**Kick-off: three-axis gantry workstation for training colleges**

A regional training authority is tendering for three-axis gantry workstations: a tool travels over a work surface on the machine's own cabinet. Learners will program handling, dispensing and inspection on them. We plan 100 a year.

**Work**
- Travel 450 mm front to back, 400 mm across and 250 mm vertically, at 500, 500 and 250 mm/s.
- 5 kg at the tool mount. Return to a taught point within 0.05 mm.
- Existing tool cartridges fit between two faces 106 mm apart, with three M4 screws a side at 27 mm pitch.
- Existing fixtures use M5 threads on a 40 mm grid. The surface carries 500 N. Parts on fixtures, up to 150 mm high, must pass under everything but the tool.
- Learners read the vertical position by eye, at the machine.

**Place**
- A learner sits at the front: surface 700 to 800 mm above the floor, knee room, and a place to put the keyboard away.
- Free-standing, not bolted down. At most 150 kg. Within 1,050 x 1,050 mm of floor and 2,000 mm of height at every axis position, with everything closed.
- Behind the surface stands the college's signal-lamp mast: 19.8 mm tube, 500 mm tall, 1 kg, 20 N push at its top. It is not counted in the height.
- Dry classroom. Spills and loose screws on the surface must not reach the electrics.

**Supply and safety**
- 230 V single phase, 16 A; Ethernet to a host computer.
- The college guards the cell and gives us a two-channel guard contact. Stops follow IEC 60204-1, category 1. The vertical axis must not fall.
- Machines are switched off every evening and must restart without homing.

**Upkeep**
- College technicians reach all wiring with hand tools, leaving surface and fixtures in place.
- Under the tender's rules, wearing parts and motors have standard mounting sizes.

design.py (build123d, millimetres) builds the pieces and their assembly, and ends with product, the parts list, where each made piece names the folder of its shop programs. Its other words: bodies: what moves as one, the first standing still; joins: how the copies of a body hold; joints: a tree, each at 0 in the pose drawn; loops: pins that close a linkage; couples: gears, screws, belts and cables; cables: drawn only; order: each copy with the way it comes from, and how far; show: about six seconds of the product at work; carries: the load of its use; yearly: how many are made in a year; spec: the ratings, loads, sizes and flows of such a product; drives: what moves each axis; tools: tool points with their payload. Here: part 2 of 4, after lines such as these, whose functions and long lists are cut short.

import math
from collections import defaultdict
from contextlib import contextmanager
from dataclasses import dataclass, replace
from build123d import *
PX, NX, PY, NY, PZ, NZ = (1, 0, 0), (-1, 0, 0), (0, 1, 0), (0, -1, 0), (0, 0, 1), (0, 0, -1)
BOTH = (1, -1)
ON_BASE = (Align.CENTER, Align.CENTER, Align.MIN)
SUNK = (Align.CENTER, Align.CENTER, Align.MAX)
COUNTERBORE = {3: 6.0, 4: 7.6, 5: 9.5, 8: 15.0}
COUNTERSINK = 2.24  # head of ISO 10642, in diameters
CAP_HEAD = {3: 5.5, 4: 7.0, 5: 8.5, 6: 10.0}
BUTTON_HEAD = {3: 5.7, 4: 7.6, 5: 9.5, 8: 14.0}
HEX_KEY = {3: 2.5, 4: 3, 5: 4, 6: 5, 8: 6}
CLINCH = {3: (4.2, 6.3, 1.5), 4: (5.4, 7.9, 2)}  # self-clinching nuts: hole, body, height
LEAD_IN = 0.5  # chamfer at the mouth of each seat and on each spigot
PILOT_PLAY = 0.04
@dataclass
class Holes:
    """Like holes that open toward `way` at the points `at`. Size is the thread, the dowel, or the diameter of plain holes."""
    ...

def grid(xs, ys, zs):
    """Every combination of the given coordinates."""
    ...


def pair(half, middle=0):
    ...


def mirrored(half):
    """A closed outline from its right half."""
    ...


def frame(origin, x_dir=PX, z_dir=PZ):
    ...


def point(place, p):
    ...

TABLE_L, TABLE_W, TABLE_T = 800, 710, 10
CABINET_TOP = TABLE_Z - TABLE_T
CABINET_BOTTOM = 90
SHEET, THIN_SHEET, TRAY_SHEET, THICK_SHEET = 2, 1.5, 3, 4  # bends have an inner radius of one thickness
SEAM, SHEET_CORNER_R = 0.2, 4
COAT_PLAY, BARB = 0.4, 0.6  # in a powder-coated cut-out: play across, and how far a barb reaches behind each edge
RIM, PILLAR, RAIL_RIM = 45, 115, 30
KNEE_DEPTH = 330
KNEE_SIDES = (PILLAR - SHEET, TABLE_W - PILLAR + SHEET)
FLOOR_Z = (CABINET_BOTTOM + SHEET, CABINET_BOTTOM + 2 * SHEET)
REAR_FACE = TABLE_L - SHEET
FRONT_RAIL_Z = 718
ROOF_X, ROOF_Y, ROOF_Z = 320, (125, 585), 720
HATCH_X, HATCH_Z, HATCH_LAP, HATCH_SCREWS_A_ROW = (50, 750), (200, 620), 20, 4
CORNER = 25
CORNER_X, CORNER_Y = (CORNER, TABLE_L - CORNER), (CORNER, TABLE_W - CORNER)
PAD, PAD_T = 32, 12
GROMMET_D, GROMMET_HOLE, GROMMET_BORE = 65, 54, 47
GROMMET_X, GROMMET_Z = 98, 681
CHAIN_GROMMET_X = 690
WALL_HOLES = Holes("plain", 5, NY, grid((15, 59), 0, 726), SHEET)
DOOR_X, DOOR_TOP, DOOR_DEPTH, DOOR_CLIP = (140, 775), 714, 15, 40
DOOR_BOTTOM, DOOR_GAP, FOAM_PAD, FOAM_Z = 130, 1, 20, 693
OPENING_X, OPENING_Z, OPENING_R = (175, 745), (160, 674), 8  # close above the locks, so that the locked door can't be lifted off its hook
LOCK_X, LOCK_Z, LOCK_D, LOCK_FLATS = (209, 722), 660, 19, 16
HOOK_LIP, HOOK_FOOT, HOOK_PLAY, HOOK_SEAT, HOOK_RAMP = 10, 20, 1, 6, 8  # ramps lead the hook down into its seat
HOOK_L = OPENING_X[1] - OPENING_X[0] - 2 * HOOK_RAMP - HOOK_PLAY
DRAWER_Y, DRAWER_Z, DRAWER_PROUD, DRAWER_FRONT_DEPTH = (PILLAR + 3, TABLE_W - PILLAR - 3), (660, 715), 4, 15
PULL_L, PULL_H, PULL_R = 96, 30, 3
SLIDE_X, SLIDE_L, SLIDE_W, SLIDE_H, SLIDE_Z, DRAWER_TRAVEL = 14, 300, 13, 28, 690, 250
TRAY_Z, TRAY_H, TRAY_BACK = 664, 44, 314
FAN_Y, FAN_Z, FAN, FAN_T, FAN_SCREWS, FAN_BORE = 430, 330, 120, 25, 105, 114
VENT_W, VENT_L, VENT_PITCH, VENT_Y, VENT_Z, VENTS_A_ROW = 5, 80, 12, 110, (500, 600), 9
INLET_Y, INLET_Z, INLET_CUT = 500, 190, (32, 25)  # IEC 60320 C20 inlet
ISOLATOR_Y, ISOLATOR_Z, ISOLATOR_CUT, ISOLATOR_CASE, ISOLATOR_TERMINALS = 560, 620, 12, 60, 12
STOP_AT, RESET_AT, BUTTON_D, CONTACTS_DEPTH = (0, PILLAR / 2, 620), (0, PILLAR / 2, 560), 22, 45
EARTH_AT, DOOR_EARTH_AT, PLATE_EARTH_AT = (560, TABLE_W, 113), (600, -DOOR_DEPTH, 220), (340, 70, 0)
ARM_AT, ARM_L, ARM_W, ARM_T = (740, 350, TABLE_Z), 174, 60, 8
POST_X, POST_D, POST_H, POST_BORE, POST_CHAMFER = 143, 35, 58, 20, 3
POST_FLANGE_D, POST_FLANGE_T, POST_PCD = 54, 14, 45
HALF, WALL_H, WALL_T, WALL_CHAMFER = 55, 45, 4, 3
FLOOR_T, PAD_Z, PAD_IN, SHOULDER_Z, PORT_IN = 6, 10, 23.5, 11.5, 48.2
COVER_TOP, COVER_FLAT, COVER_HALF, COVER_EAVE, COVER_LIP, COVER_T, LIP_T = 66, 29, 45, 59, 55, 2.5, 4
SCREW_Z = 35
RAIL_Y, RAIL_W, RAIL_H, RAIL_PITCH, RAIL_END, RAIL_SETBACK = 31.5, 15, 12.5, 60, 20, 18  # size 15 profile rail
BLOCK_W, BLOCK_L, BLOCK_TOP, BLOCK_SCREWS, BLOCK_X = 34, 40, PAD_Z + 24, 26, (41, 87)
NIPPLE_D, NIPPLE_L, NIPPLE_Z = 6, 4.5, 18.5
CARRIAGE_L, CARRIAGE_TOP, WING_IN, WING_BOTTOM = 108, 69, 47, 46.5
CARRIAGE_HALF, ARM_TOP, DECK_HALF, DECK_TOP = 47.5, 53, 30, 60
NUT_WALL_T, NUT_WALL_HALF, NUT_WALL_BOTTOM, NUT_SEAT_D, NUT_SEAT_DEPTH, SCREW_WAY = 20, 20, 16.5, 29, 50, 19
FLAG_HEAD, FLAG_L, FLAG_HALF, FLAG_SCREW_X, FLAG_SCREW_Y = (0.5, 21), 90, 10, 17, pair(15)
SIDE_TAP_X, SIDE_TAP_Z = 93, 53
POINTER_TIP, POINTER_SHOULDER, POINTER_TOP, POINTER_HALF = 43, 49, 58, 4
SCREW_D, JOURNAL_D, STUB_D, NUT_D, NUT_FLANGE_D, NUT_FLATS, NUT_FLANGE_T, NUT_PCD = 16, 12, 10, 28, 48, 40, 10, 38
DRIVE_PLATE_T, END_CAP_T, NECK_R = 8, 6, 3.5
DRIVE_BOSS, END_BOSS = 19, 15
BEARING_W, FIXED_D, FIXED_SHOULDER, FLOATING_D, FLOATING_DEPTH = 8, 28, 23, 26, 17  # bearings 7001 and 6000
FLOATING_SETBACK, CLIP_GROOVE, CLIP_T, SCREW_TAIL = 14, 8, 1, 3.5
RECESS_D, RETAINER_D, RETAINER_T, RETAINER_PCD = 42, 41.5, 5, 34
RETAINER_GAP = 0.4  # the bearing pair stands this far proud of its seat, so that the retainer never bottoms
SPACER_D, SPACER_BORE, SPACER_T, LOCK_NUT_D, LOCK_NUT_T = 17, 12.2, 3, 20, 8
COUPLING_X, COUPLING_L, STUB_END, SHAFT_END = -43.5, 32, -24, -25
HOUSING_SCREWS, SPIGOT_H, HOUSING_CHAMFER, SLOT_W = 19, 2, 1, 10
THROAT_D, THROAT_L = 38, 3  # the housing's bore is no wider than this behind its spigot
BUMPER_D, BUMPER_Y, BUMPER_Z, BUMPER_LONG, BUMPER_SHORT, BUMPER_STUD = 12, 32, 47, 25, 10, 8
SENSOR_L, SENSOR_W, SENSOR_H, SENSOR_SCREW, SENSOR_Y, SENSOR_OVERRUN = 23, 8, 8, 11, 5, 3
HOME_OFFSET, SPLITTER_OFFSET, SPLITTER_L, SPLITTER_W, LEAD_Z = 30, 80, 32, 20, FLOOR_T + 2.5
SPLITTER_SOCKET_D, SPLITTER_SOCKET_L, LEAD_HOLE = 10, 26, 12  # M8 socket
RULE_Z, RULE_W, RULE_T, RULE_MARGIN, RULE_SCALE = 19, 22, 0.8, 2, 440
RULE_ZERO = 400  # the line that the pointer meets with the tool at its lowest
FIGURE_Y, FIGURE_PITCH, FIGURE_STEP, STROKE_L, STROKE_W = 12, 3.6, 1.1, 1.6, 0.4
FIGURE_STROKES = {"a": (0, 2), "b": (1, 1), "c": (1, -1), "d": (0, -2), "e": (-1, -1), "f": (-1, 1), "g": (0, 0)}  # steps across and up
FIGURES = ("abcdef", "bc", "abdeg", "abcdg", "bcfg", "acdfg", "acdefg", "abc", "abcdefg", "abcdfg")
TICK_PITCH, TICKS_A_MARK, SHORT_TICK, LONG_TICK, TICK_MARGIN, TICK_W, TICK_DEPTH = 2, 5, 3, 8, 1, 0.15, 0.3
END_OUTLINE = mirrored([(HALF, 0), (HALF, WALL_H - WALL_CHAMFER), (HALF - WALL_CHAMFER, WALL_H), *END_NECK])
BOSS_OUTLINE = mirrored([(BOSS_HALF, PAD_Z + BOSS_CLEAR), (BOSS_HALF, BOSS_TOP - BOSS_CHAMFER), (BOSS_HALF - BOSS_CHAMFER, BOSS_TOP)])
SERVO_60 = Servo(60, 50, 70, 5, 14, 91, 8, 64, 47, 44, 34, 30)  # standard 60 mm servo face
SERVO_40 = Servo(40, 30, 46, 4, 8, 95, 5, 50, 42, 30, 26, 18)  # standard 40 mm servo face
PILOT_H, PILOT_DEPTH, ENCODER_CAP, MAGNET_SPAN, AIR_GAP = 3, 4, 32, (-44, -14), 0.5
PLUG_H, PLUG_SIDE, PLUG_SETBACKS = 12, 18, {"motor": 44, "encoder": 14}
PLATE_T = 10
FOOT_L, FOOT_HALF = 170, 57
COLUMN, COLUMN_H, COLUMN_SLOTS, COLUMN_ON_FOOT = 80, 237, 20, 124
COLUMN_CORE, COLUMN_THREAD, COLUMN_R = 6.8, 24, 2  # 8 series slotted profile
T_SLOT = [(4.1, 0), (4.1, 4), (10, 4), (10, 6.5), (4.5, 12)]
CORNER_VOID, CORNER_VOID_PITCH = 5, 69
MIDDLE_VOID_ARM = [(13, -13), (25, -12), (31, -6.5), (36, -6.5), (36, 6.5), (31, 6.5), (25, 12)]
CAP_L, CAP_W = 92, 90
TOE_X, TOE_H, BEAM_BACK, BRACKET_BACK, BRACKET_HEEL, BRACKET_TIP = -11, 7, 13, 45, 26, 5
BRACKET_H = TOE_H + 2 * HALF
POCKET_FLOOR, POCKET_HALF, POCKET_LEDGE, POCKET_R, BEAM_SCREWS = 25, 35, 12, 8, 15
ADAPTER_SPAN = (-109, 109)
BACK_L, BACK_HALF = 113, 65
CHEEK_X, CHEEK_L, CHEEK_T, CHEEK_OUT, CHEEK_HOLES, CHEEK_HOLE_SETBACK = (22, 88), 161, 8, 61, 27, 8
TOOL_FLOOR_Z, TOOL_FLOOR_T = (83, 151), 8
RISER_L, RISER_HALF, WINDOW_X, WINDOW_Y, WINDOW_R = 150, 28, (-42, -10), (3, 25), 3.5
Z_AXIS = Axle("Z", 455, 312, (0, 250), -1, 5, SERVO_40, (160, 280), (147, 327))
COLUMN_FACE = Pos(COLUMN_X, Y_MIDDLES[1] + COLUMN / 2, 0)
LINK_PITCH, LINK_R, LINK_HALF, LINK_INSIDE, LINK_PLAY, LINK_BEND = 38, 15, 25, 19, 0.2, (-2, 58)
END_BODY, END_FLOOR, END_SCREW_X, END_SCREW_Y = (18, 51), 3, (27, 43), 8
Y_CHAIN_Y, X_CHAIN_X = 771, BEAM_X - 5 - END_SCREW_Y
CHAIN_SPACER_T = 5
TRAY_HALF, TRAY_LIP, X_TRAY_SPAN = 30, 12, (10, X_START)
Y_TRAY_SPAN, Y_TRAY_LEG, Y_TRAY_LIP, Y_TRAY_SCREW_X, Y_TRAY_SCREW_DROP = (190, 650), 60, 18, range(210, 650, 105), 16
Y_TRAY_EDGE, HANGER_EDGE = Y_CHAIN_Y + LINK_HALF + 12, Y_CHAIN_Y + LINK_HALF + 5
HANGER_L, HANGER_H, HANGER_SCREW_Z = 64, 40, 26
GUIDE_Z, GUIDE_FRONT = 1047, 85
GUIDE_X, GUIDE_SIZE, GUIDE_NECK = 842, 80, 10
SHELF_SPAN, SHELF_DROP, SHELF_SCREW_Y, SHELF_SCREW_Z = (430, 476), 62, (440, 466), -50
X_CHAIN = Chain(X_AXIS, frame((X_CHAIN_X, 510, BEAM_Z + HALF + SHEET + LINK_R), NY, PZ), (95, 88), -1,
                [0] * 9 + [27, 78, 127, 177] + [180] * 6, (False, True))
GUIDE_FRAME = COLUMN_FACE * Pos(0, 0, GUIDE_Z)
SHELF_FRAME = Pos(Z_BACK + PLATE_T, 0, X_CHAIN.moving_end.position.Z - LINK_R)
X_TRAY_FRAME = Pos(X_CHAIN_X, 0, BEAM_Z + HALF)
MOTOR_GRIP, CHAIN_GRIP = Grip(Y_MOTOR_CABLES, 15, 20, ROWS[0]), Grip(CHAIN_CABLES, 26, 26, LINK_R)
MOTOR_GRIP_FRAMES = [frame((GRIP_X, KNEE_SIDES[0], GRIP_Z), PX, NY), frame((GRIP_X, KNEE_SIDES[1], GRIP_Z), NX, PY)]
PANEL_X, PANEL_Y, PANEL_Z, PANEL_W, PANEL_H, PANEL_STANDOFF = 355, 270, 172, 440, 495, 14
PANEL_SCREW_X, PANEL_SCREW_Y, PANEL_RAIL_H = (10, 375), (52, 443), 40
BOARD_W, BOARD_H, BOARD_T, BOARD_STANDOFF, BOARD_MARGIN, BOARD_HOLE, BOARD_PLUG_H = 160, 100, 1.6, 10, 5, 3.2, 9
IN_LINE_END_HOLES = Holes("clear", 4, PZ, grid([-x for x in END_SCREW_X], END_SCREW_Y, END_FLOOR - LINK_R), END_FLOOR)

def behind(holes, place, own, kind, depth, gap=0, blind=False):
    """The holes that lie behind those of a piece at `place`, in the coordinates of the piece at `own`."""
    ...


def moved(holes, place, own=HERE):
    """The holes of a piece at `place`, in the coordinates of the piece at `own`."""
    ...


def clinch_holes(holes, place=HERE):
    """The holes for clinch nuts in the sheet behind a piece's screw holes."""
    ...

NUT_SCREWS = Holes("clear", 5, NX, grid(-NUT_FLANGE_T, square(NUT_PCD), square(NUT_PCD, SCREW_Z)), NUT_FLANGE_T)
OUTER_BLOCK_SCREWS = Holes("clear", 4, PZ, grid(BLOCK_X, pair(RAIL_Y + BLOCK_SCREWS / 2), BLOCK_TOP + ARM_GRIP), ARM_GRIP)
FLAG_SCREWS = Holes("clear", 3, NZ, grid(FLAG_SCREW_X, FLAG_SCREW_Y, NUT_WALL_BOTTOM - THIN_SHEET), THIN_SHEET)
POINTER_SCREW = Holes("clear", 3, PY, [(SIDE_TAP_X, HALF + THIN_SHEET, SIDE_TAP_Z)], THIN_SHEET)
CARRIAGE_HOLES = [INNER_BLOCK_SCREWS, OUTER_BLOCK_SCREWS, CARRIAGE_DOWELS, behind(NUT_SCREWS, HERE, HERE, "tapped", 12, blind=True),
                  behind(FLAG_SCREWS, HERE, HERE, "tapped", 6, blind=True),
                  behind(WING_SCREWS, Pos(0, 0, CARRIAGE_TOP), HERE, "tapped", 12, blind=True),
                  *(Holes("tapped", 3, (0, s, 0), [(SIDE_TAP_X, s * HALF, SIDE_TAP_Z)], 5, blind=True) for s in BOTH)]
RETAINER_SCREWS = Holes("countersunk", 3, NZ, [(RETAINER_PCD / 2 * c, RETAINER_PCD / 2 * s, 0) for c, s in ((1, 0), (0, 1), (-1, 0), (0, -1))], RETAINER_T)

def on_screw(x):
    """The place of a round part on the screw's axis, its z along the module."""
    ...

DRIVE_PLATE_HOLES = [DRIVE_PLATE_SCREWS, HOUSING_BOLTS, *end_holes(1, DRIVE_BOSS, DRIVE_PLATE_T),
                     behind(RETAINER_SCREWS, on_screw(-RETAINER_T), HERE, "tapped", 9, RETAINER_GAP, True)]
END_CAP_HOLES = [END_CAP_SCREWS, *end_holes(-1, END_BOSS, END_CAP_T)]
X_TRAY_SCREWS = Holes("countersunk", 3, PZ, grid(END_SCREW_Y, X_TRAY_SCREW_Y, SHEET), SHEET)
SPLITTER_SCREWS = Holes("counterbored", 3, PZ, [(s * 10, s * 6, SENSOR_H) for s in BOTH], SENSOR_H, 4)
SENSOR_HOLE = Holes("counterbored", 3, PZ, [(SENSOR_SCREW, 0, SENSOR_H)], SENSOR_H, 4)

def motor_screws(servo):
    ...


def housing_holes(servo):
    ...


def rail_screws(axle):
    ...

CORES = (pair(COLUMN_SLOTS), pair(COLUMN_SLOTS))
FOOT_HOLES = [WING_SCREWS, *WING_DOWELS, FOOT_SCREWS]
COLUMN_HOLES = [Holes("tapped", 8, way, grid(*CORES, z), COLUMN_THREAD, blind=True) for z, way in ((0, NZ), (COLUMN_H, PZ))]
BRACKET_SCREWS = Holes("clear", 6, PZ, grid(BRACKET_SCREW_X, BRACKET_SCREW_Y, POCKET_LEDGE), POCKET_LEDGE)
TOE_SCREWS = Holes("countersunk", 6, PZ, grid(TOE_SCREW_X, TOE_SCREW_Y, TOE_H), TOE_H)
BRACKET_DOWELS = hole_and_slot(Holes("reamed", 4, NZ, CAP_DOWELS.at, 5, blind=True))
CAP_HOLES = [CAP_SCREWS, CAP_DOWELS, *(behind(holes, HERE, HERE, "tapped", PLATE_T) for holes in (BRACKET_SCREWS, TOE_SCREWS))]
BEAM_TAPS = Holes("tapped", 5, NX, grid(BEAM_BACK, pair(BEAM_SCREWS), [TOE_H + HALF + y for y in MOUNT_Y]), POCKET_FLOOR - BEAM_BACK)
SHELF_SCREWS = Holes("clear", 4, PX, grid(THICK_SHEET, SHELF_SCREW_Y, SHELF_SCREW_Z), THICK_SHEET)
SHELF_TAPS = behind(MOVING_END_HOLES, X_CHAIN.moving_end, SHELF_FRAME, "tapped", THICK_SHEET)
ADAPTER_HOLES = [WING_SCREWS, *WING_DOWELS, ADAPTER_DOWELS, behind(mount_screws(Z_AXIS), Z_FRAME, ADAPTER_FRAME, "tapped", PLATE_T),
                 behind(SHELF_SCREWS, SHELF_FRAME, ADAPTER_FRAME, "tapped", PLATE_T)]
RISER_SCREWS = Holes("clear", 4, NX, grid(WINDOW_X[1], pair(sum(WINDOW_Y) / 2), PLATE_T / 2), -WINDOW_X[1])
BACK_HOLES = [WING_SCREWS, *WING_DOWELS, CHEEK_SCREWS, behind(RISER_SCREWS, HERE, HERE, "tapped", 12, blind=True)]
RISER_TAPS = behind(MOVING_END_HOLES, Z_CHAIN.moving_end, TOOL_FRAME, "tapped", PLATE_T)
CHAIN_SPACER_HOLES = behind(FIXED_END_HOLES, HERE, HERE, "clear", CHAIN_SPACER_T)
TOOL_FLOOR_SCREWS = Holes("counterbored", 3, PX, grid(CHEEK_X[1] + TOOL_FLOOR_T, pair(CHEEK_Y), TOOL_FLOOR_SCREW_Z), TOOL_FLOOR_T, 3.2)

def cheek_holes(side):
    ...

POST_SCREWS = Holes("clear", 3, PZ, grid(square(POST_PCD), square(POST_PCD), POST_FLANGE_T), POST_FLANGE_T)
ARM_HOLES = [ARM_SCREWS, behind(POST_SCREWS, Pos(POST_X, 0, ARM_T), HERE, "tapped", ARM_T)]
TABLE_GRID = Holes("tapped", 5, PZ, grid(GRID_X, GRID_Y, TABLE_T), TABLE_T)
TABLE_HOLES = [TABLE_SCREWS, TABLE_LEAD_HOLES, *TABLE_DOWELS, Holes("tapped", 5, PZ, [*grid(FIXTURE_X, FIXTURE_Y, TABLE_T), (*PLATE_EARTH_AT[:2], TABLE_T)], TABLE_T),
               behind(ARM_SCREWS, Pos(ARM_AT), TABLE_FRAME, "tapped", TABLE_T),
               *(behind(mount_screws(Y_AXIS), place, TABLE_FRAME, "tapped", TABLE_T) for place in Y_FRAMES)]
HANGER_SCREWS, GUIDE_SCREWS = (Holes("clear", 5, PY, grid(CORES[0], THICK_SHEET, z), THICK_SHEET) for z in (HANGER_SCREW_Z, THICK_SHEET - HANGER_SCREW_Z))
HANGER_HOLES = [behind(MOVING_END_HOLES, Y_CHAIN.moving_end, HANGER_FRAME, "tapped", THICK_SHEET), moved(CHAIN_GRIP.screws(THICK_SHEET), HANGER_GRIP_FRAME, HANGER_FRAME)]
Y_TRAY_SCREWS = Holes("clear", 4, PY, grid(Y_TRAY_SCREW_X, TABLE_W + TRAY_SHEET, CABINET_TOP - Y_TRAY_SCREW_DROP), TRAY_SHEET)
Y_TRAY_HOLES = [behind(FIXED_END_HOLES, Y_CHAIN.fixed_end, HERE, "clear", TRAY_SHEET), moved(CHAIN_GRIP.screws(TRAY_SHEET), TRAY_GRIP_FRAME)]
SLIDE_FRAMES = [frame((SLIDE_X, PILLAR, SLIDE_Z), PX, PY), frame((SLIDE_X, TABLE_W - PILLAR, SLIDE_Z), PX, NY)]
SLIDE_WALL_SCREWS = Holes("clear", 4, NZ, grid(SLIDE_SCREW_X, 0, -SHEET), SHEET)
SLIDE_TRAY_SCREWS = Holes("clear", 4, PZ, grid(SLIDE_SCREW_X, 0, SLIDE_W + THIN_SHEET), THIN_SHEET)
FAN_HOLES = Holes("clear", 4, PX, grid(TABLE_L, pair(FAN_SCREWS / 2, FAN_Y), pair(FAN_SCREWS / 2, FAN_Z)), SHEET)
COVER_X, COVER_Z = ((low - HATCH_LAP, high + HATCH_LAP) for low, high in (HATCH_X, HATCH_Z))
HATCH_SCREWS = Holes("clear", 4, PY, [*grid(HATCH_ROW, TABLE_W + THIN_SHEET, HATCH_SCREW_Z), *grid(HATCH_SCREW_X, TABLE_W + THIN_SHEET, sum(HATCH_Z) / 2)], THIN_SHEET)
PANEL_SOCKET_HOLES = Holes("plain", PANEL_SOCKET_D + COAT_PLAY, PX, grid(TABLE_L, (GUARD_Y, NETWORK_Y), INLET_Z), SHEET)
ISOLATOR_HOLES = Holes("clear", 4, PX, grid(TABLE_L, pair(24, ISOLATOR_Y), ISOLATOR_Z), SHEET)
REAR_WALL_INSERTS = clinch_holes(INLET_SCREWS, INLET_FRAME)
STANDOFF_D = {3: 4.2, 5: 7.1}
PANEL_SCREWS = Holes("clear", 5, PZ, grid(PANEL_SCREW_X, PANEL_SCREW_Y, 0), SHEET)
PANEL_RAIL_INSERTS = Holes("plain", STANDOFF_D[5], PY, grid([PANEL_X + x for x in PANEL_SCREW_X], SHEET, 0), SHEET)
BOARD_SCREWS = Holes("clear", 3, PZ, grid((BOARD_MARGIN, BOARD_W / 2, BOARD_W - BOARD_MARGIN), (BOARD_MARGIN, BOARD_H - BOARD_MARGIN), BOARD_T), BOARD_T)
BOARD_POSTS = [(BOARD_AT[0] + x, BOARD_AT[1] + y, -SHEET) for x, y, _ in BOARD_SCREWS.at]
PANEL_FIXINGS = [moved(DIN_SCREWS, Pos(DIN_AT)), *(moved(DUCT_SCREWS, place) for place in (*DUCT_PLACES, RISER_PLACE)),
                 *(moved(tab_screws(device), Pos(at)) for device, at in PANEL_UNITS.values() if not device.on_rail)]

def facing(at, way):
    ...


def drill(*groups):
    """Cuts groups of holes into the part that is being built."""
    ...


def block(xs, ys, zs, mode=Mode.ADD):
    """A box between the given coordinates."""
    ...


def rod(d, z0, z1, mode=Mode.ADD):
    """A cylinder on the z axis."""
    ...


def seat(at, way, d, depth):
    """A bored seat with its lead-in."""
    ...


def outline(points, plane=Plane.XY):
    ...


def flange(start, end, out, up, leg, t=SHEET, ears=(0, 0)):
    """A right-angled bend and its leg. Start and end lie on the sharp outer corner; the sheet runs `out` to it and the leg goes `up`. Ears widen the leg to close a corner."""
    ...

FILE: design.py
def make_carriage():
    """Sits on four guide blocks; its wings pass round the cover's lips, and the ball nut is bolted to its end wall.
    The nut's seat is wide, so that the nut lines itself up with the screw before it is bolted.
    The outer block screws bear in the arms: the thin skin beside their shanks carries nothing."""
    section = mirrored([(CARRIAGE_HALF, BLOCK_TOP), (CARRIAGE_HALF, WING_BOTTOM), (HALF, WING_BOTTOM), (HALF, CARRIAGE_TOP),
                        (WING_IN, CARRIAGE_TOP), (WING_IN, ARM_TOP), (DECK_HALF, ARM_TOP), (DECK_HALF, DECK_TOP)])
    with BuildPart() as carriage:
        extrude(outline(section, Plane.YZ), CARRIAGE_L, dir=PX)
        block((0, NUT_WALL_T), pair(NUT_WALL_HALF), (NUT_WALL_BOTTOM, BLOCK_TOP))
        seat((0, 0, SCREW_Z), NX, NUT_SEAT_D, NUT_SEAT_DEPTH)
        block((NUT_WALL_T, CARRIAGE_L), pair(SCREW_WAY / 2), (BLOCK_TOP, SCREW_Z + SCREW_WAY / 2), Mode.SUBTRACT)
        with Locations(*OUTER_BLOCK_SCREWS.at):
            Cylinder(COUNTERBORE[4] / 2, CARRIAGE_TOP, align=ON_BASE, mode=Mode.SUBTRACT)
        drill(*CARRIAGE_HOLES)
    return carriage.part


def make_sensor_flag():
    """Carries the steel face of the nut's flange on under the carriage, 1 mm above the sensors"""
    start, shoulder = FLAG_HEAD
    shape = mirrored([(NUT_WALL_HALF, start), (NUT_WALL_HALF, shoulder), (FLAG_HALF, shoulder), (FLAG_HALF, FLAG_L)])
    with BuildPart() as flag:
        extrude(outline([(x, y) for y, x in shape], Plane.XY.offset(NUT_WALL_BOTTOM)), THIN_SHEET, dir=NZ)
        fillet(flag.edges().filter_by(Axis.Z), THIN_SHEET)
        drill(FLAG_SCREWS)
    return flag.part


def end_face():
    """The outline of both ends of a module, on which the cover lies."""
    with BuildSketch(Plane.YZ) as face:
        with BuildLine():
            Polyline(*END_OUTLINE, close=True)
        make_face()
        necks = [v for v in face.vertices() if math.isclose(v.Y, WALL_H) and abs(v.X) < COVER_HALF]
        fillet(necks, NECK_R)
    return face.sketch


def make_drive_plate():
    """Closes the drive end and holds the pair of angular-contact bearings."""
    with BuildPart() as plate:
        extrude(end_face(), DRIVE_PLATE_T, dir=NX)
        extrude(outline(BOSS_OUTLINE, Plane.YZ), DRIVE_BOSS, dir=PX)
        seat((-DRIVE_PLATE_T, 0, SCREW_Z), NX, RECESS_D, DRIVE_PLATE_T + RETAINER_GAP)
        seat((RETAINER_GAP, 0, SCREW_Z), NX, FIXED_D, 2 * BEARING_W - RETAINER_GAP)
        with Locations(on_screw(0)):
            rod(FIXED_SHOULDER, 0, DRIVE_BOSS, Mode.SUBTRACT)
        drill(*DRIVE_PLATE_HOLES)
    return plate.part


def make_end_cap():
    """Closes the idle end; the floating bearing slides in its blind seat."""
    with BuildPart() as cap:
        extrude(end_face(), END_CAP_T, dir=PX)
        extrude(outline(BOSS_OUTLINE, Plane.YZ), END_BOSS, dir=NX)
        seat((-END_BOSS, 0, SCREW_Z), NX, FLOATING_D, FLOATING_DEPTH)
        drill(*END_CAP_HOLES)
    return cap.part


def housing_face(servo):
    with BuildSketch() as face:
        Rectangle(servo.housing, servo.housing)
        chamfer(face.vertices(), HOUSING_CHAMFER)
    return face.sketch


def housing_slot(servo):
    with BuildSketch(Plane.XZ) as slot:
        with Locations((0, -servo.housing_l / 2)):
            SlotOverall(servo.housing_l - 2 * PILOT_DEPTH - 2, SLOT_W, rotation=90)
    return slot.sketch


def motor_housing(servo):
    """Spaces the motor from the drive plate; the slot reaches the coupling's clamp screws."""
    with BuildPart() as housing:
        extrude(housing_face(servo), servo.housing_l, dir=NZ)
        rod(RECESS_D - PILOT_PLAY, 0, SPIGOT_H)
        chamfer(housing.edges().sort_by(Axis.Z)[-1], LEAD_IN)
        rod(min(servo.housing_bore, THROAT_D), -servo.housing_l, SPIGOT_H, Mode.SUBTRACT)
        rod(servo.housing_bore, -servo.housing_l, -THROAT_L, Mode.SUBTRACT)
        seat((0, 0, -servo.housing_l), NZ, servo.pilot, PILOT_DEPTH)
        extrude(housing_slot(servo), servo.housing / 2, dir=PY, mode=Mode.SUBTRACT)
        drill(*housing_holes(servo))
    return housing.part


def make_motor_housing_60():
    return motor_housing(SERVO_60)


def make_motor_housing_40():
    return motor_housing(SERVO_40)


def make_bearing_retainer():
    """Clamps the outer rings of the bearing pair against their shoulder"""
    with BuildPart() as retainer:
        rod(RETAINER_D, 0, RETAINER_T)
        rod(FIXED_SHOULDER, 0, RETAINER_T, Mode.SUBTRACT)
        drill(RETAINER_SCREWS)
    return retainer.part


def make_bearing_spacer():
    """Passes the lock nut's force to the inner rings"""
    with BuildPart() as spacer:
        rod(SPACER_D, 0, SPACER_T)
        rod(SPACER_BORE, 0, SPACER_T, Mode.SUBTRACT)
    return spacer.part


def rule_ticks():
    """Place and length of each tick."""
    return [(RULE_MARGIN + n * TICK_PITCH, SHORT_TICK if n % TICKS_A_MARK else LONG_TICK) for n in range(RULE_SCALE // TICK_PITCH + 1)]


def figure_strokes():
    """Place of each stroke in the figures, and whether it stands upright. They count the tool's height in mm and read level on the machine."""
    strokes = []
    for value in range(0, Z_AXIS.stroke[1] + 1, TICK_PITCH * TICKS_A_MARK):
        for n, figure in enumerate(str(value)):
            for across, up in (FIGURE_STROKES[name] for name in FIGURES[int(figure)]):
                at = (RULE_MARGIN + RULE_ZERO - value - up * FIGURE_STEP, FIGURE_Y + n * FIGURE_PITCH + across * FIGURE_STEP)
                strokes.append((at, across != 0))
    return strokes


def make_rule():
    with BuildPart() as rule:
        block((0, RULE_SCALE + 2 * RULE_MARGIN), (0, RULE_W), (0, RULE_T))
        with BuildSketch(Plane.XY.offset(RULE_T)):
            for length in {length for _, length in rule_ticks()}:
                with Locations(*((x, TICK_MARGIN) for x, own in rule_ticks() if own == length)):
                    Rectangle(TICK_W, length, align=(Align.CENTER, Align.MIN))
            for upright, size in ((True, (STROKE_L, STROKE_W)), (False, (STROKE_W, STROKE_L))):
                with Locations(*(at for at, own in figure_strokes() if own == upright)):
                    Rectangle(*size)
        extrude(amount=-TICK_DEPTH, mode=Mode.SUBTRACT)
    return rule.part


def make_pointer():
    """Sits on the side of the Z carriage; its tip ends beside the rule and clear of the base's chamfer"""
    left, right = pair(POINTER_HALF, SIDE_TAP_X)
    shape = [(SIDE_TAP_X, POINTER_TIP), (right, POINTER_SHOULDER), (right, POINTER_TOP), (left, POINTER_TOP), (left, POINTER_SHOULDER)]
    with BuildPart() as pointer:
        extrude(outline(shape, Plane.XZ.offset(-HALF)), THIN_SHEET, dir=PY)
        drill(POINTER_SCREW)
    return pointer.part


# ================================================================ made pieces: bridge and tool bracket
def drilled_plate(xs, ys, zs, holes):
    with BuildPart() as plate:
        block(xs, ys, zs)
        drill(*holes)
    return plate.part


def make_foot_plate():
    return drilled_plate((0, FOOT_L), pair(FOOT_HALF), (0, PLATE_T), FOOT_HOLES)


def column_section():
    with BuildSketch() as section:
        RectangleRounded(COLUMN, COLUMN, COLUMN_R)
        with PolarLocations(COLUMN / 2, 4):
            with Locations((0, COLUMN_SLOTS), (0, -COLUMN_SLOTS)):
                Polygon(*mirrored(T_SLOT), rotation=90, align=None, mode=Mode.SUBTRACT)
        with Locations(*grid(*CORES, 0)):
            Circle(COLUMN_CORE / 2, mode=Mode.SUBTRACT)
        with GridLocations(CORNER_VOID_PITCH, CORNER_VOID_PITCH, 2, 2):
            Rectangle(CORNER_VOID, CORNER_VOID, mode=Mode.SUBTRACT)
        void = [complex(*p) * 1j ** turn for turn in range(4) for p in MIDDLE_VOID_ARM]
        Polygon(*((p.real, p.imag) for p in void), align=None, mode=Mode.SUBTRACT)
    return section.sketch


def make_column():
    with BuildPart() as column:
        extrude(column_section(), COLUMN_H, dir=PZ)
        drill(*COLUMN_HOLES)
    return column.part


def make_cap_plate():
    return drilled_plate(pair(CAP_L / 2), pair(CAP_W / 2), (-PLATE_T, 0), CAP_HOLES)


def bracket_pocket():
    with BuildSketch(Plane.YZ.offset(POCKET_FLOOR)) as pocket:
        with Locations((0, POCKET_LEDGE)):
            RectangleRounded(2 * POCKET_HALF, BRACKET_H, POCKET_R, align=(Align.CENTER, Align.MIN))
    return pocket.sketch


def make_beam_bracket():
    """The beam stands on its toe and is screwed to its upright. Screws at toe and heel hold it on the cap plate, and two dowels square it."""
    side = [(TOE_X, 0), (BRACKET_BACK, 0), (BRACKET_BACK, BRACKET_HEEL), (BEAM_BACK + BRACKET_TIP, BRACKET_H),
            (BEAM_BACK, BRACKET_H), (BEAM_BACK, TOE_H), (TOE_X, TOE_H)]
    with BuildPart() as bracket:
        extrude(outline(side, Plane.XZ), CAP_W / 2, both=True)
        extrude(bracket_pocket(), BRACKET_BACK, dir=PX, mode=Mode.SUBTRACT)
        drill(BRACKET_SCREWS, TOE_SCREWS, *BRACKET_DOWELS, BEAM_TAPS)
    return bracket.part


def make_adapter_plate():
    return drilled_plate(pair(HALF, CARRIAGE_L / 2), ADAPTER_SPAN, (0, PLATE_T), ADAPTER_HOLES)


def make_back_plate():
    return drilled_plate((0, BACK_L), pair(BACK_HALF), (0, PLATE_T), BACK_HOLES)


def make_near_cheek():
    return drilled_plate(CHEEK_X, (CHEEK_OUT - CHEEK_T, CHEEK_OUT), (PLATE_T, PLATE_T + CHEEK_L), cheek_holes(1))


def make_far_cheek():
    with BuildPart() as cheek:
        add(make_near_cheek())
        mirror(about=Plane.XZ, mode=Mode.REPLACE)
    return cheek.part


def make_tool_floor():
    return drilled_plate((CHEEK_X[1], CHEEK_X[1] + TOOL_FLOOR_T), pair(CHEEK_OUT), TOOL_FLOOR_Z, [TOOL_FLOOR_SCREWS])


def riser_windows():
    with BuildSketch() as windows:
        with Locations(*grid(sum(WINDOW_X) / 2, pair(sum(WINDOW_Y) / 2), 0)):
            RectangleRounded(WINDOW_X[1] - WINDOW_X[0], WINDOW_Y[1] - WINDOW_Y[0], WINDOW_R)
    return windows.sketch


def make_riser():
    """Stands on the back plate and carries the Z chain's moving end; its screws sit in the two windows."""
    with BuildPart() as riser:
        block((-RISER_L, 0), pair(RISER_HALF), (0, PLATE_T))
        extrude(riser_windows(), PLATE_T, dir=PZ, mode=Mode.SUBTRACT)
        drill(RISER_SCREWS, RISER_TAPS)
    return riser.part


def make_work_plate():
    """Precision plate, which is sold flat and to thickness."""
    return drilled_plate((0, TABLE_L), (0, TABLE_W), (0, TABLE_T), [TABLE_GRID, *TABLE_HOLES])


def make_post_arm():
    return drilled_plate((0, ARM_L), pair(ARM_W / 2), (0, ARM_T), ARM_HOLES)


def make_post():
    with BuildPart() as post:
        rod(POST_FLANGE_D, 0, POST_FLANGE_T)
        rod(POST_D, 0, POST_H)
        chamfer(post.edges().filter_by(GeomType.CIRCLE).sort_by(Axis.Z)[-1], POST_CHAMFER)
        rod(POST_BORE, 0, POST_H, Mode.SUBTRACT)
        drill(POST_SCREWS)
    return post.part


# ================================================================ made pieces: chain trays and brackets
def make_x_tray():
    start, end = X_TRAY_SPAN
    with BuildPart() as tray:
        block(pair(TRAY_HALF - 2 * SHEET), X_TRAY_SPAN, (0, SHEET))
        for s in BOTH:
            flange((s * TRAY_HALF, start, 0), (s * TRAY_HALF, end, 0), (s, 0, 0), PZ, TRAY_LIP)
        fillet(tray.edges().filter_by(Axis.X).group_by(Axis.Z)[-1], SHEET_CORNER_R)
        drill(X_TRAY_SCREWS, behind(IN_LINE_END_HOLES, X_CHAIN.fixed_end, X_TRAY_FRAME, "clear", SHEET))
    return tray.part


def make_y_tray():
    """Hangs on the far wall and carries the Y chain's lower run"""
    t, (start, end) = TRAY_SHEET, Y_TRAY_SPAN
    with BuildPart() as tray:
        block(Y_TRAY_SPAN, (TABLE_W + 2 * t, Y_TRAY_EDGE - 2 * t), (CABINET_TOP - t, CABINET_TOP))
        flange((start, TABLE_W, CABINET_TOP), (end, TABLE_W, CABINET_TOP), NY, NZ, Y_TRAY_LEG, t)
        flange((start, Y_TRAY_EDGE, CABINET_TOP - t), (end, Y_TRAY_EDGE, CABINET_TOP - t), PY, PZ, Y_TRAY_LIP, t)
        fillet(tray.edges().filter_by(Axis.Y).group_by(Axis.Z)[-1], SHEET_CORNER_R)
        drill(Y_TRAY_SCREWS, *Y_TRAY_HOLES)
    return tray.part


def make_y_chain_hanger():
    """Holds the Y chain's moving end and a cord grip out from the far column."""
    with BuildPart() as hanger:
        block(pair(HANGER_L / 2), (2 * THICK_SHEET, HANGER_EDGE - COLUMN_FACE.position.Y), (0, THICK_SHEET))
        fillet(hanger.edges().filter_by(Axis.Z).group_by(Axis.Y)[-1], SHEET_CORNER_R)
        flange((-HANGER_L / 2, 0, 0), (HANGER_L / 2, 0, 0), NY, PZ, HANGER_H, THICK_SHEET)
        drill(HANGER_SCREWS, *HANGER_HOLES)
    return hanger.part


GUIDE_EYE = point(GUIDE_FRAME.inverse(), (GUIDE_X, Y_CHAIN_Y, GUIDE_Z + THICK_SHEET))


def make_cable_guide():
    """Keeps the seven cables together on their way up the far column."""
    (x, y, _), half, root = GUIDE_EYE, GUIDE_SIZE / 2, HANGER_L / 2
    shelf = [(-root, 2 * THICK_SHEET), (root, 2 * THICK_SHEET), (root, GUIDE_NECK),
             (x + half, y - half), (x + half, y + half), (x - half, y + half), (-root, GUIDE_FRONT)]
    with BuildPart() as guide:
        extrude(outline(shelf), THICK_SHEET, dir=PZ)
        fillet(guide.edges().filter_by(Axis.Z).sort_by(Axis.Y)[-4:], 2 * SHEET_CORNER_R)
        flange((-root, 0, THICK_SHEET), (root, 0, THICK_SHEET), NY, NZ, HANGER_H, THICK_SHEET)
        drill(GUIDE_SCREWS, Holes("plain", GROMMET_HOLE, PZ, [GUIDE_EYE], THICK_SHEET))
    return guide.part


def make_x_chain_shelf():
    """Reaches back from the adapter plate, under the X chain's moving end."""
    with BuildPart() as shelf:
        block((2 * THICK_SHEET, X_CHAIN_X + LINK_HALF - SHELF_FRAME.position.X), SHELF_SPAN, (-THICK_SHEET, 0))
        fillet(shelf.edges().filter_by(Axis.Z).group_by(Axis.X)[-1], SHEET_CORNER_R)
        flange((0, SHELF_SPAN[0], 0), (0, SHELF_SPAN[1], 0), NX, NZ, SHELF_DROP, THICK_SHEET)
        drill(SHELF_SCREWS, SHELF_TAPS)
    return shelf.part


def make_z_chain_spacer():
    """Keeps the Z chain's rear run clear of the module"""
    return drilled_plate([-x for x in END_BODY], pair(LINK_HALF), (-LINK_R - CHAIN_SPACER_T, -LINK_R), [CHAIN_SPACER_HOLES])


# ================================================================ made pieces: the cabinet, all from its near front corner
# Before the powder coat, the open cut edges of cabinet, door and drawer are brushed to 0.2 to 0.5 by hand, which is not listed as a step
def side_wall(y, inward):
    """A side of the cabinet: its front flange is a pillar, and the work plate lies on its top flange."""
    b, up = 2 * SHEET, (0, inward, 0)
    block((b, TABLE_L - b), (y, y + inward * SHEET), (CABINET_BOTTOM + b, CABINET_TOP - b))
    for x, out, leg in ((0, NX, PILLAR), (TABLE_L, PX, RIM)):
        flange((x, y, CABINET_BOTTOM + b), (x, y, CABINET_TOP - b), out, up, leg, ears=(b, b))
    for z, out, thread in ((CABINET_TOP, PZ, 8), (CABINET_BOTTOM, NZ, 12)):
        flange((b, y, z), (TABLE_L - b, y, z), out, up, RIM)
        drill(Holes("clear", thread, out, grid(CORNER_X, y + inward * CORNER, z), SHEET))
    drill(Holes("plain", GROMMET_HOLE, (0, -inward, 0), [(GROMMET_X, y, GROMMET_Z)], SHEET))


def make_near_wall():
    """The lower edge of its opening is a seat, which holds the door's hook in its place along the wall."""
    (front, rear), (low, high) = OPENING_X, OPENING_Z
    half = (rear - front) / 2
    opening = mirrored([(half - HOOK_RAMP, low), (half - HOOK_RAMP, low + HOOK_SEAT), (half, low + HOOK_SEAT + HOOK_RAMP), (half, high)])
    with BuildPart() as wall:
        side_wall(0, 1)
        with BuildSketch(Plane.XZ.shift_origin((front + half, 0, 0))) as door_way:
            with BuildLine():
                Polyline(*opening, close=True)
            make_face()
            fillet(door_way.vertices().group_by(Axis.Y)[-1], OPENING_R)
        extrude(amount=SHEET, dir=PY, mode=Mode.SUBTRACT)
        drill(WALL_HOLES, Holes("plain", BUTTON_D + COAT_PLAY, NX, [STOP_AT, RESET_AT], SHEET))
    return wall.part


FAR_WALL_INSERTS = [Holes("plain", 5, PY, [EARTH_AT], SHEET), clinch_holes(Y_TRAY_SCREWS), clinch_holes(HATCH_SCREWS)]
DOOR_STUD_HOLE = Holes("plain", 5, NY, [DOOR_EARTH_AT], THIN_SHEET)


def wall_panel(xs, zs, y):
    """A rectangle with round corners, parallel to the side walls."""
    with BuildSketch(Plane.XZ.offset(-y)) as panel:
        with Locations((sum(xs) / 2, sum(zs) / 2)):
            RectangleRounded(xs[1] - xs[0], zs[1] - zs[0], OPENING_R)
    return panel.sketch


def make_far_wall():
    with BuildPart() as wall:
        side_wall(TABLE_W, -1)
        extrude(wall_panel(HATCH_X, HATCH_Z, TABLE_W), SHEET, dir=NY, mode=Mode.SUBTRACT)
        drill(Holes("plain", GROMMET_HOLE, PY, [(CHAIN_GROMMET_X, TABLE_W, GROMMET_Z)], SHEET), *FAR_WALL_INSERTS)
    return wall.part


def make_service_cover():
    """Opens the far pillar and the bay behind the panel. It is left bare under the heads of its screws, which earth it"""
    with BuildPart() as cover:
        extrude(wall_panel(COVER_X, COVER_Z, TABLE_W), THIN_SHEET, dir=PY)
        drill(HATCH_SCREWS)
    return cover.part

def make_knee_wall():
    """Lines the knee space between the pillars and carries the drawer's slides. The roof lies in the notch of its back."""
    (near, far), (low, high), back = KNEE_SIDES, (FLOOR_Z[1], CABINET_TOP - SHEET), (KNEE_DEPTH - SHEET, KNEE_DEPTH)
    with BuildPart() as wall:
        block(back, (near + 2 * SHEET, far - 2 * SHEET), (low, high))
        block(back, (ROOF_Y[0] - SEAM, ROOF_Y[1] + SEAM), (ROOF_Z, high), Mode.SUBTRACT)
        for y, out in zip(KNEE_SIDES, (NY, PY)):
            flange((KNEE_DEPTH, y, low), (KNEE_DEPTH, y, high), out, NX, KNEE_DEPTH - SHEET)
        drill(*(moved(SLIDE_WALL_SCREWS, place) for place in SLIDE_FRAMES), *(moved(MOTOR_GRIP.screws(SHEET), place) for place in MOTOR_GRIP_FRAMES))
    return wall.part


def make_cabinet_roof():
    """A tray under all the open holes that lie over the electrics. Its rear corners are welded shut; its open front empties into the knee space"""
    b, (near, far), ear = 2 * SHEET, ROOF_Y, SHEET - SEAM
    with BuildPart() as roof:
        block((ROOF_X, REAR_FACE - b), (near + b, far - b), (ROOF_Z, ROOF_Z + SHEET))
        for y, out in zip(ROOF_Y, (NY, PY)):
            flange((ROOF_X, y, ROOF_Z), (REAR_FACE - b, y, ROOF_Z), out, PZ, CABINET_TOP - SHEET - ROOF_Z, ears=(0, ear))
        flange((REAR_FACE, near + b, ROOF_Z), (REAR_FACE, far - b, ROOF_Z), PX, PZ, CABINET_TOP - b - ROOF_Z, ears=(ear, ear))
    return roof.part


def make_panel_rail():
    """Runs from the knee wall to the rear wall and carries two of the panel's standoffs"""
    b, (low, high) = 2 * SHEET, pair(PANEL_RAIL_H / 2)
    span = (KNEE_DEPTH + b, REAR_FACE - b)
    with BuildPart() as rail:
        block(span, (0, SHEET), (low, high - b))
        flange((span[0], 0, high), (span[1], 0, high), PZ, PY, RAIL_RIM)
        for x, out in ((KNEE_DEPTH, NX), (REAR_FACE, PX)):
            flange((x, 0, low), (x, 0, high - b), out, PY, RAIL_RIM)
        drill(PANEL_RAIL_INSERTS)
    return rail.part


def make_front_rail():
    """Bridges the knee space under the work plate; its end tabs lap the knee wall."""
    b = 2 * SHEET
    span, top = (PILLAR + b, TABLE_W - PILLAR - b), CABINET_TOP - b
    with BuildPart() as rail:
        block((0, SHEET), span, (FRONT_RAIL_Z, top))
        flange((0, span[0], CABINET_TOP), (0, span[1], CABINET_TOP), PZ, PX, RAIL_RIM)
        for y, out in ((PILLAR, NY), (TABLE_W - PILLAR, PY)):
            flange((0, y, FRONT_RAIL_Z), (0, y, top), out, PX, RAIL_RIM)
    return rail.part


def make_rear_wall():
    """The fan blows filtered air in through the round hole; it leaves through the slots beside the door"""
    span = (RIM, TABLE_W - RIM)
    with BuildPart() as wall:
        block((TABLE_L - SHEET, TABLE_L), span, (CABINET_BOTTOM, CABINET_TOP - 2 * SHEET))
        flange((TABLE_L, span[0], CABINET_TOP), (TABLE_L, span[1], CABINET_TOP), PZ, NX, RAIL_RIM)
        with BuildSketch(Plane.YZ.offset(TABLE_L)):
            with Locations(*((VENT_Y, z) for z in VENT_Z)), GridLocations(VENT_PITCH, 0, VENTS_A_ROW, 1):
                SlotOverall(VENT_L, VENT_W, rotation=90)
            with Locations((FAN_Y, FAN_Z)):
                Circle(FAN_BORE / 2)
            with Locations((INLET_Y, INLET_Z)):
                Rectangle(*INLET_CUT)
            with Locations((ISOLATOR_Y, ISOLATOR_Z)):
                Circle(ISOLATOR_CUT / 2)
        extrude(amount=-SHEET, mode=Mode.SUBTRACT)
        drill(FAN_HOLES, ISOLATOR_HOLES, PANEL_SOCKET_HOLES, REAR_WALL_INSERTS)
    return wall.part


def make_cabinet_floor():
    """Lies on the side walls' bottom flanges"""
    edge = 2 * SHEET + 1
    with BuildPart() as floor:
        block((SHEET, TABLE_L - SHEET), (edge, TABLE_W - edge), FLOOR_Z)
        block((0, KNEE_DEPTH - 2 * SHEET - 1), (PILLAR, TABLE_W - PILLAR), FLOOR_Z, Mode.SUBTRACT)
        drill(Holes("clear", 12, PZ, grid(CORNER_X, CORNER_Y, FLOOR_Z[1]), SHEET))
    return floor.part


TOP_PAD_TAP, FOOT_PAD_TAP = (Holes("tapped", thread, NZ, [(0, 0, -PAD_T)], PAD_T) for thread in (8, 12))


def make_top_pad():
    return drilled_plate(pair(PAD / 2), pair(PAD / 2), (-PAD_T, 0), [TOP_PAD_TAP])


def make_foot_pad():
    return drilled_plate(pair(PAD / 2), pair(PAD / 2), (-PAD_T, 0), [FOOT_PAD_TAP])


def pan(corners, plane, depth):
    """A shallow pan of thin sheet. The corners run clockwise on its outer face, seen from outside; its rim rises along the plane's normal."""
    b, corners = 2 * THIN_SHEET, [Vector(*c) for c in corners]
    outs = [(q - p).normalized().cross(Vector(PZ)) for p, q in zip(corners, corners[1:] + corners[:1])]
    inner = [c - (m + n) * (b / (1 + m.dot(n))) for c, m, n in zip(corners, outs[-1:] + outs, outs)]
    extrude(outline([(p.X, p.Y) for p in inner], plane), THIN_SHEET, dir=plane.z_dir)
    ears = [THIN_SHEET * math.tan(math.radians(m.get_angle(n)) / 2) - SEAM for m, n in zip(outs[-1:] + outs, outs)]
    for p, q, out, *both_ears in zip(inner, inner[1:] + inner[:1], outs, ears, ears[1:] + ears[:1]):
        start, end = (plane.from_local_coords(c + out * b) for c in (p, q))
        flange(start, end, plane.from_local_coords(out) - plane.origin, plane.z_dir, depth, THIN_SHEET, both_ears)


DOOR_PLANE = Plane((0, -DOOR_DEPTH, 0), PZ, PY)
DRAWER_PLANE = Plane.YZ.offset(-DRAWER_PROUD)
LOCK_PLACES = [frame((x, -DOOR_DEPTH, LOCK_Z), PX, NY) for x in LOCK_X]
PULL_PLACE = frame((-DRAWER_PROUD, TABLE_W / 2, sum(DRAWER_Z) / 2), PY, NX)


def make_door():
    """Stands on its hook; two foam pads press it out against the cams of its locks. Unlocked, it tilts out and lifts off."""
    front, rear = DOOR_X
    corners = [(DOOR_BOTTOM, front), (DOOR_TOP - DOOR_CLIP, front), (DOOR_TOP, front + DOOR_CLIP), (DOOR_TOP, rear), (DOOR_BOTTOM, rear)]
    with BuildPart() as door:
        pan(corners, DOOR_PLANE, DOOR_DEPTH - DOOR_GAP)
        with BuildSketch(*LOCK_PLACES):
            Circle((LOCK_D + COAT_PLAY) / 2)
            Rectangle(LOCK_FLATS + COAT_PLAY, 2 * LOCK_D, mode=Mode.INTERSECT)
        extrude(amount=-THIN_SHEET, mode=Mode.SUBTRACT)
        drill(DOOR_STUD_HOLE)
    return door.part


def make_door_hook():
    """Spot welded inside the door; it sits astride the opening's lower edge and fills its seat from end to end"""
    t, z, (start, end) = THIN_SHEET, OPENING_Z[0], pair(HOOK_L / 2, sum(OPENING_X) / 2)
    front, back = t - DOOR_DEPTH, SHEET + 3 * t
    with BuildPart() as hook:
        block((start, end), (front + 2 * t, back - 2 * t), (z, z + t))
        flange((start, front, z), (end, front, z), NY, PZ, HOOK_FOOT, t)
        flange((start, back, z + t), (end, back, z + t), PY, NZ, HOOK_LIP, t)
    return hook.part


def make_drawer_front():
    (near, far), (low, high) = DRAWER_Y, DRAWER_Z
    with BuildPart() as front:
        pan([(near, low), (far, low), (far, high), (near, high)], DRAWER_PLANE, DRAWER_FRONT_DEPTH)
        with BuildSketch(PULL_PLACE):
            RectangleRounded(PULL_L, PULL_H, PULL_R)
        extrude(amount=-THIN_SHEET, mode=Mode.SUBTRACT)
    return front.part


def make_drawer_tray():
    """Holds a keyboard"""
    t, front, sides = THIN_SHEET, THIN_SHEET - DRAWER_PROUD, (PILLAR + SLIDE_W, TABLE_W - PILLAR - SLIDE_W)
    back, (near, far) = TRAY_BACK - 2 * t, (sides[0] + 2 * t, sides[1] - 2 * t)
    with BuildPart() as tray:
        block((front, back), (near, far), (TRAY_Z, TRAY_Z + t))
        for y, out in zip(sides, (NY, PY)):
            flange((front, y, TRAY_Z), (back, y, TRAY_Z), out, PZ, TRAY_H, t)
        flange((TRAY_BACK, near, TRAY_Z), (TRAY_BACK, far, TRAY_Z), PX, PZ, TRAY_H, t, ears=(t - SEAM, t - SEAM))
        drill(*(moved(SLIDE_TRAY_SCREWS, place) for place in SLIDE_FRAMES))
    return tray.part


PANEL_INSERTS = [Holes("plain", STANDOFF_D[3], NZ, BOARD_POSTS, SHEET), *map(clinch_holes, PANEL_FIXINGS)]


def make_electrical_panel():
    return drilled_plate((0, PANEL_W), (0, PANEL_H), (-SHEET, 0), [PANEL_SCREWS, *PANEL_INSERTS])


def make_interface_board():
    """Fuses the 24 V branch by branch, gathers the sensors for the controller and switches the Z brake"""
    return drilled_plate((0, BOARD_W), (0, BOARD_H), (0, BOARD_T), [Holes("plain", BOARD_HOLE, PZ, BOARD_SCREWS.at, BOARD_T)])


# ================================================================ bought: fasteners and bearings
def hex_socket(key, top, depth):
    with BuildSketch(Plane.XY.offset(top)) as socket:
        RegularPolygon(key / 2, 6, major_radius=False)
    extrude(socket.sketch, -depth, mode=Mode.SUBTRACT)


def cap_screw(m, length):
    with BuildPart() as screw:
        rod(m, -length, 0)
        rod(CAP_HEAD[m], 0, m)
        hex_socket(HEX_KEY[m], m, 0.55 * m)
    return screw.part


def button_screw(m, length):
    with BuildPart() as screw:
        rod(m, -length, 0)
        rod(BUTTON_HEAD[m], 0, 0.1 * m)
        with Locations((0, 0, 0.1 * m)):
            Cone(BUTTON_HEAD[m] / 2, 0.45 * m, 0.45 * m, align=ON_BASE)
        hex_socket(HEX_KEY[m] * 0.8, 0.55 * m, 0.35 * m)
    return screw.part


def countersunk_screw(m, length):
    with BuildPart() as screw:
        rod(m, -length, 0)
        Cone(m / 2, COUNTERSINK * m / 2, (COUNTERSINK - 1) * m / 2, align=SUNK)
        hex_socket(HEX_KEY[m] * 0.8, 0, 0.4 * m)
    return screw.part


def ring(bore, outside, width):
    with BuildPart() as part:
        rod(outside, 0, width)
        if bore:
            rod(bore, 0, width, Mode.SUBTRACT)
    return part.part


def dowel(d, length):
    with BuildPart() as pin:
        rod(d, 0, length)
        chamfer(pin.edges().filter_by(GeomType.CIRCLE), d / 10)
    return pin.part


def hex_nut(thread, flats, height):
    with BuildPart() as nut:
        with BuildSketch():
            RegularPolygon(flats / 2, 6, major_radius=False)
            Circle(thread / 2, mode=Mode.SUBTRACT)
        extrude(amount=height)
    return nut.part


def make_nylon_insert_nut():
    with BuildPart() as nut:
        add(hex_nut(4, 7, 3.2))
        add(ring(4, 6.6, 5))
    return nut.part


def clinch_nut(thread):
    shank, body, height = CLINCH[thread]
    with BuildPart() as nut:
        rod(body, 0, height)
        rod(shank, -0.9, 0)
        rod(thread, -0.9, height, Mode.SUBTRACT)
    return nut.part


def make_e_clip():
    with BuildPart() as clip:
        add(ring(CLIP_GROOVE, 16, CLIP_T))
        block(pair(3.4), (0, 8), (0, CLIP_T), Mode.SUBTRACT)
    return clip.part


SLOT_NUT_TAP = Holes("tapped", 5, PZ, [(0, 0, -1)], 8)


def make_slot_nut():
    """For an 8 mm slot; its origin lies in the profile's face."""
    with BuildPart() as nut:
        extrude(outline(mirrored([(3.9, -1), (3.9, -4), (8, -4), (8, -7), (6, -9)]), Plane.XZ), 8, both=True)
        drill(SLOT_NUT_TAP)
    return nut.part


# ================================================================ bought: guides, ball screws and servos
def rail_section(play=0.0):
    return mirrored([(y + play, z + play * (z > 11)) for y, z in ((7.5, 0), (7.5, 4), (5.5, 5.5), (5.5, 7.5), (7.5, 9), (7.5, 11.5), (6.5, RAIL_H))])


def guide_rail(axle):
    first, last = axle.rail_holes[0] - RAIL_END, axle.rail_holes[-1] + RAIL_END
    with BuildPart() as rail:
        extrude(outline(rail_section(), Plane.YZ.offset(first)), last - first, dir=PX)
        drill(rail_screws(axle))
    return rail.part


BLOCK_TAPS = Holes("tapped", 4, PZ, grid(0, pair(BLOCK_SCREWS / 2), BLOCK_TOP - PAD_Z), 6)


def make_guide_block():
    """Its flush grease nipple, DIN 3405, looks along x."""
    with BuildPart() as guide:
        block(pair(12), pair(BLOCK_W / 2), (4.5, BLOCK_TOP - PAD_Z))
        block(pair(BLOCK_L / 2), pair(BLOCK_W / 2 - 0.5), (4.5, BLOCK_TOP - PAD_Z - 1))  # return caps and wipers
        with Locations(facing((BLOCK_L / 2, 0, NIPPLE_Z), PX)):
            rod(NIPPLE_D, 0, NIPPLE_L)
            rod(NIPPLE_D / 2, NIPPLE_L - 2, NIPPLE_L, Mode.SUBTRACT)
        extrude(outline(rail_section(0.04), Plane.YZ), BLOCK_L, both=True, mode=Mode.SUBTRACT)
        drill(BLOCK_TAPS)
    return guide.part


LOCK_THREAD = (-SPACER_T - LOCK_NUT_T, -1)


def ball_screw(axle):
    """Rolled, with ends machined for a 7001 pair and a 6000 bearing."""
    tail = axle.length - FLOATING_SETBACK
    with BuildPart() as screw:
        rod(STUB_D, STUB_END, tail + BEARING_W + SCREW_TAIL)
        rod(JOURNAL_D, LOCK_THREAD[0], 2 * BEARING_W)
        rod(SCREW_D, 2 * BEARING_W, tail)
        with Locations((0, 0, tail + BEARING_W)):
            add(ring(CLIP_GROOVE, SCREW_D, CLIP_T + 0.05), mode=Mode.SUBTRACT)
    return screw.part


def ball_nut(length):
    with BuildPart() as nut:
        with Locations(on_screw(-NUT_FLANGE_T)):
            rod(NUT_FLANGE_D, 0, NUT_FLANGE_T)
            rod(NUT_D, 0, length)
        block((-NUT_FLANGE_T, length), pair(NUT_FLANGE_D), pair(NUT_FLATS / 2, SCREW_Z), Mode.INTERSECT)
        with Locations(Location((-NUT_FLANGE_T / 2, 0, SCREW_Z), (22.5 - 90, 0, 0))):  # flush grease nipple, DIN 3405
            rod(7, 20, 27)
            rod(3, 25, 27, Mode.SUBTRACT)
        with Locations(on_screw(-NUT_FLANGE_T)):
            rod(SCREW_D + 0.06, 0, length, Mode.SUBTRACT)
        drill(NUT_SCREWS, Holes("clear", 5, NX, grid(-NUT_FLANGE_T, pair(NUT_PCD / 2), SCREW_Z), NUT_FLANGE_T))
    return nut.part


def make_lock_nut():
    with BuildPart() as nut:
        add(ring(JOURNAL_D, LOCK_NUT_D, LOCK_NUT_T))
        block(pair(8.5), pair(8.5), (0, LOCK_NUT_T), Mode.INTERSECT)
    return nut.part


def coupling(servo):
    """Two slit clamping hubs; the disc pack between them is drawn solid"""
    hub, step = 13, SHAFT_END + 0.5 - COUPLING_X
    with BuildPart() as part:
        rod(servo.coupling - 4, 0, COUPLING_L)
        for start in (0, COUPLING_L - hub):
            rod(servo.coupling, start, start + hub)
            block((0, servo.coupling), pair(0.5), (start, start + hub - 2), Mode.SUBTRACT)
            with Locations(facing((servo.coupling / 3, 0, start + hub / 2), PY)):  # the clamp screw
                rod(3, -6, 6)
                rod(5.5, 6, servo.coupling / 2, Mode.SUBTRACT)
        rod(servo.shaft, 0, step, Mode.SUBTRACT)
        rod(STUB_D, step, COUPLING_L, Mode.SUBTRACT)
    return part.part


def servo_stator(servo):
    """The flange face lies at z = 0, the plugs for motor and encoder on +x."""
    half, cap = servo.flange / 2, servo.length - ENCODER_CAP
    with BuildPart() as stator:
        with BuildSketch():
            RectangleRounded(servo.flange, servo.flange, 3)
        extrude(amount=-servo.length)
        with Locations(*motor_screws(servo).at):  # flutes for the screws
            Box(CAP_HEAD[servo.thread] + 2.5, CAP_HEAD[servo.thread] + 2.5, servo.length, align=SUNK, mode=Mode.SUBTRACT)
        with Locations((0, 0, -cap)):  # seam of the encoder's cap
            add(ring(servo.flange - 1, 2 * servo.flange, 1), mode=Mode.SUBTRACT)
        rod(servo.pilot - PILOT_PLAY, 0, PILOT_H)
        for setback in PLUG_SETBACKS.values():
            block((half - 1, half + PLUG_H), pair(PLUG_SIDE / 2), pair(PLUG_SIDE / 2, setback - servo.length))
        rod(servo.shaft + 0.06, -cap + 5, PILOT_H, Mode.SUBTRACT)
        rod(servo.magnets + 2 * AIR_GAP, MAGNET_SPAN[0] - AIR_GAP, MAGNET_SPAN[1] + AIR_GAP, Mode.SUBTRACT)
        drill(motor_screws(servo))
    return stator.part


def servo_rotor(servo):
    with BuildPart() as rotor:
        rod(servo.shaft, ENCODER_CAP - servo.length + 6, SHAFT_END + DRIVE_PLATE_T + servo.housing_l)
        chamfer(rotor.edges().sort_by(Axis.Z)[-1], LEAD_IN)
        rod(servo.magnets, *MAGNET_SPAN)
    return rotor.part


def bumper(length):
    with BuildPart() as part:
        rod(BUMPER_D, 0, length)
        fillet(part.edges().sort_by(Axis.Z)[-1], 2)
        rod(4, -BUMPER_STUD, 0)
    return part.part


def make_limit_sensor():
    """Senses upward at its origin; the lead leaves along +x."""
    with BuildPart() as sensor:
        block((-SENSOR_W / 2, SENSOR_L - SENSOR_W / 2), pair(SENSOR_W / 2), (0, SENSOR_H))
        drill(SENSOR_HOLE)
    return sensor.part


def make_sensor_splitter():
    """Its socket reaches through the base's floor, so the cable is plugged in from outside."""
    with BuildPart() as splitter:
        block(pair(SPLITTER_L / 2), pair(SPLITTER_W / 2), (0, SENSOR_H))
        rod(SPLITTER_SOCKET_D, -SPLITTER_SOCKET_L, 0)
        drill(SPLITTER_SCREWS)
    return splitter.part


# ================================================================ bought: drag chain
LINK_SPLIT = (LINK_INSIDE + LINK_HALF) / 2
INNER_PLATE, OUTER_PLATE = (LINK_INSIDE, LINK_SPLIT - LINK_PLAY / 2), (LINK_SPLIT + LINK_PLAY / 2, LINK_HALF)
RELIEF, HEEL = 14, 4  # how far a side plate stops short of its neighbour's pivot, inside and outside the bend
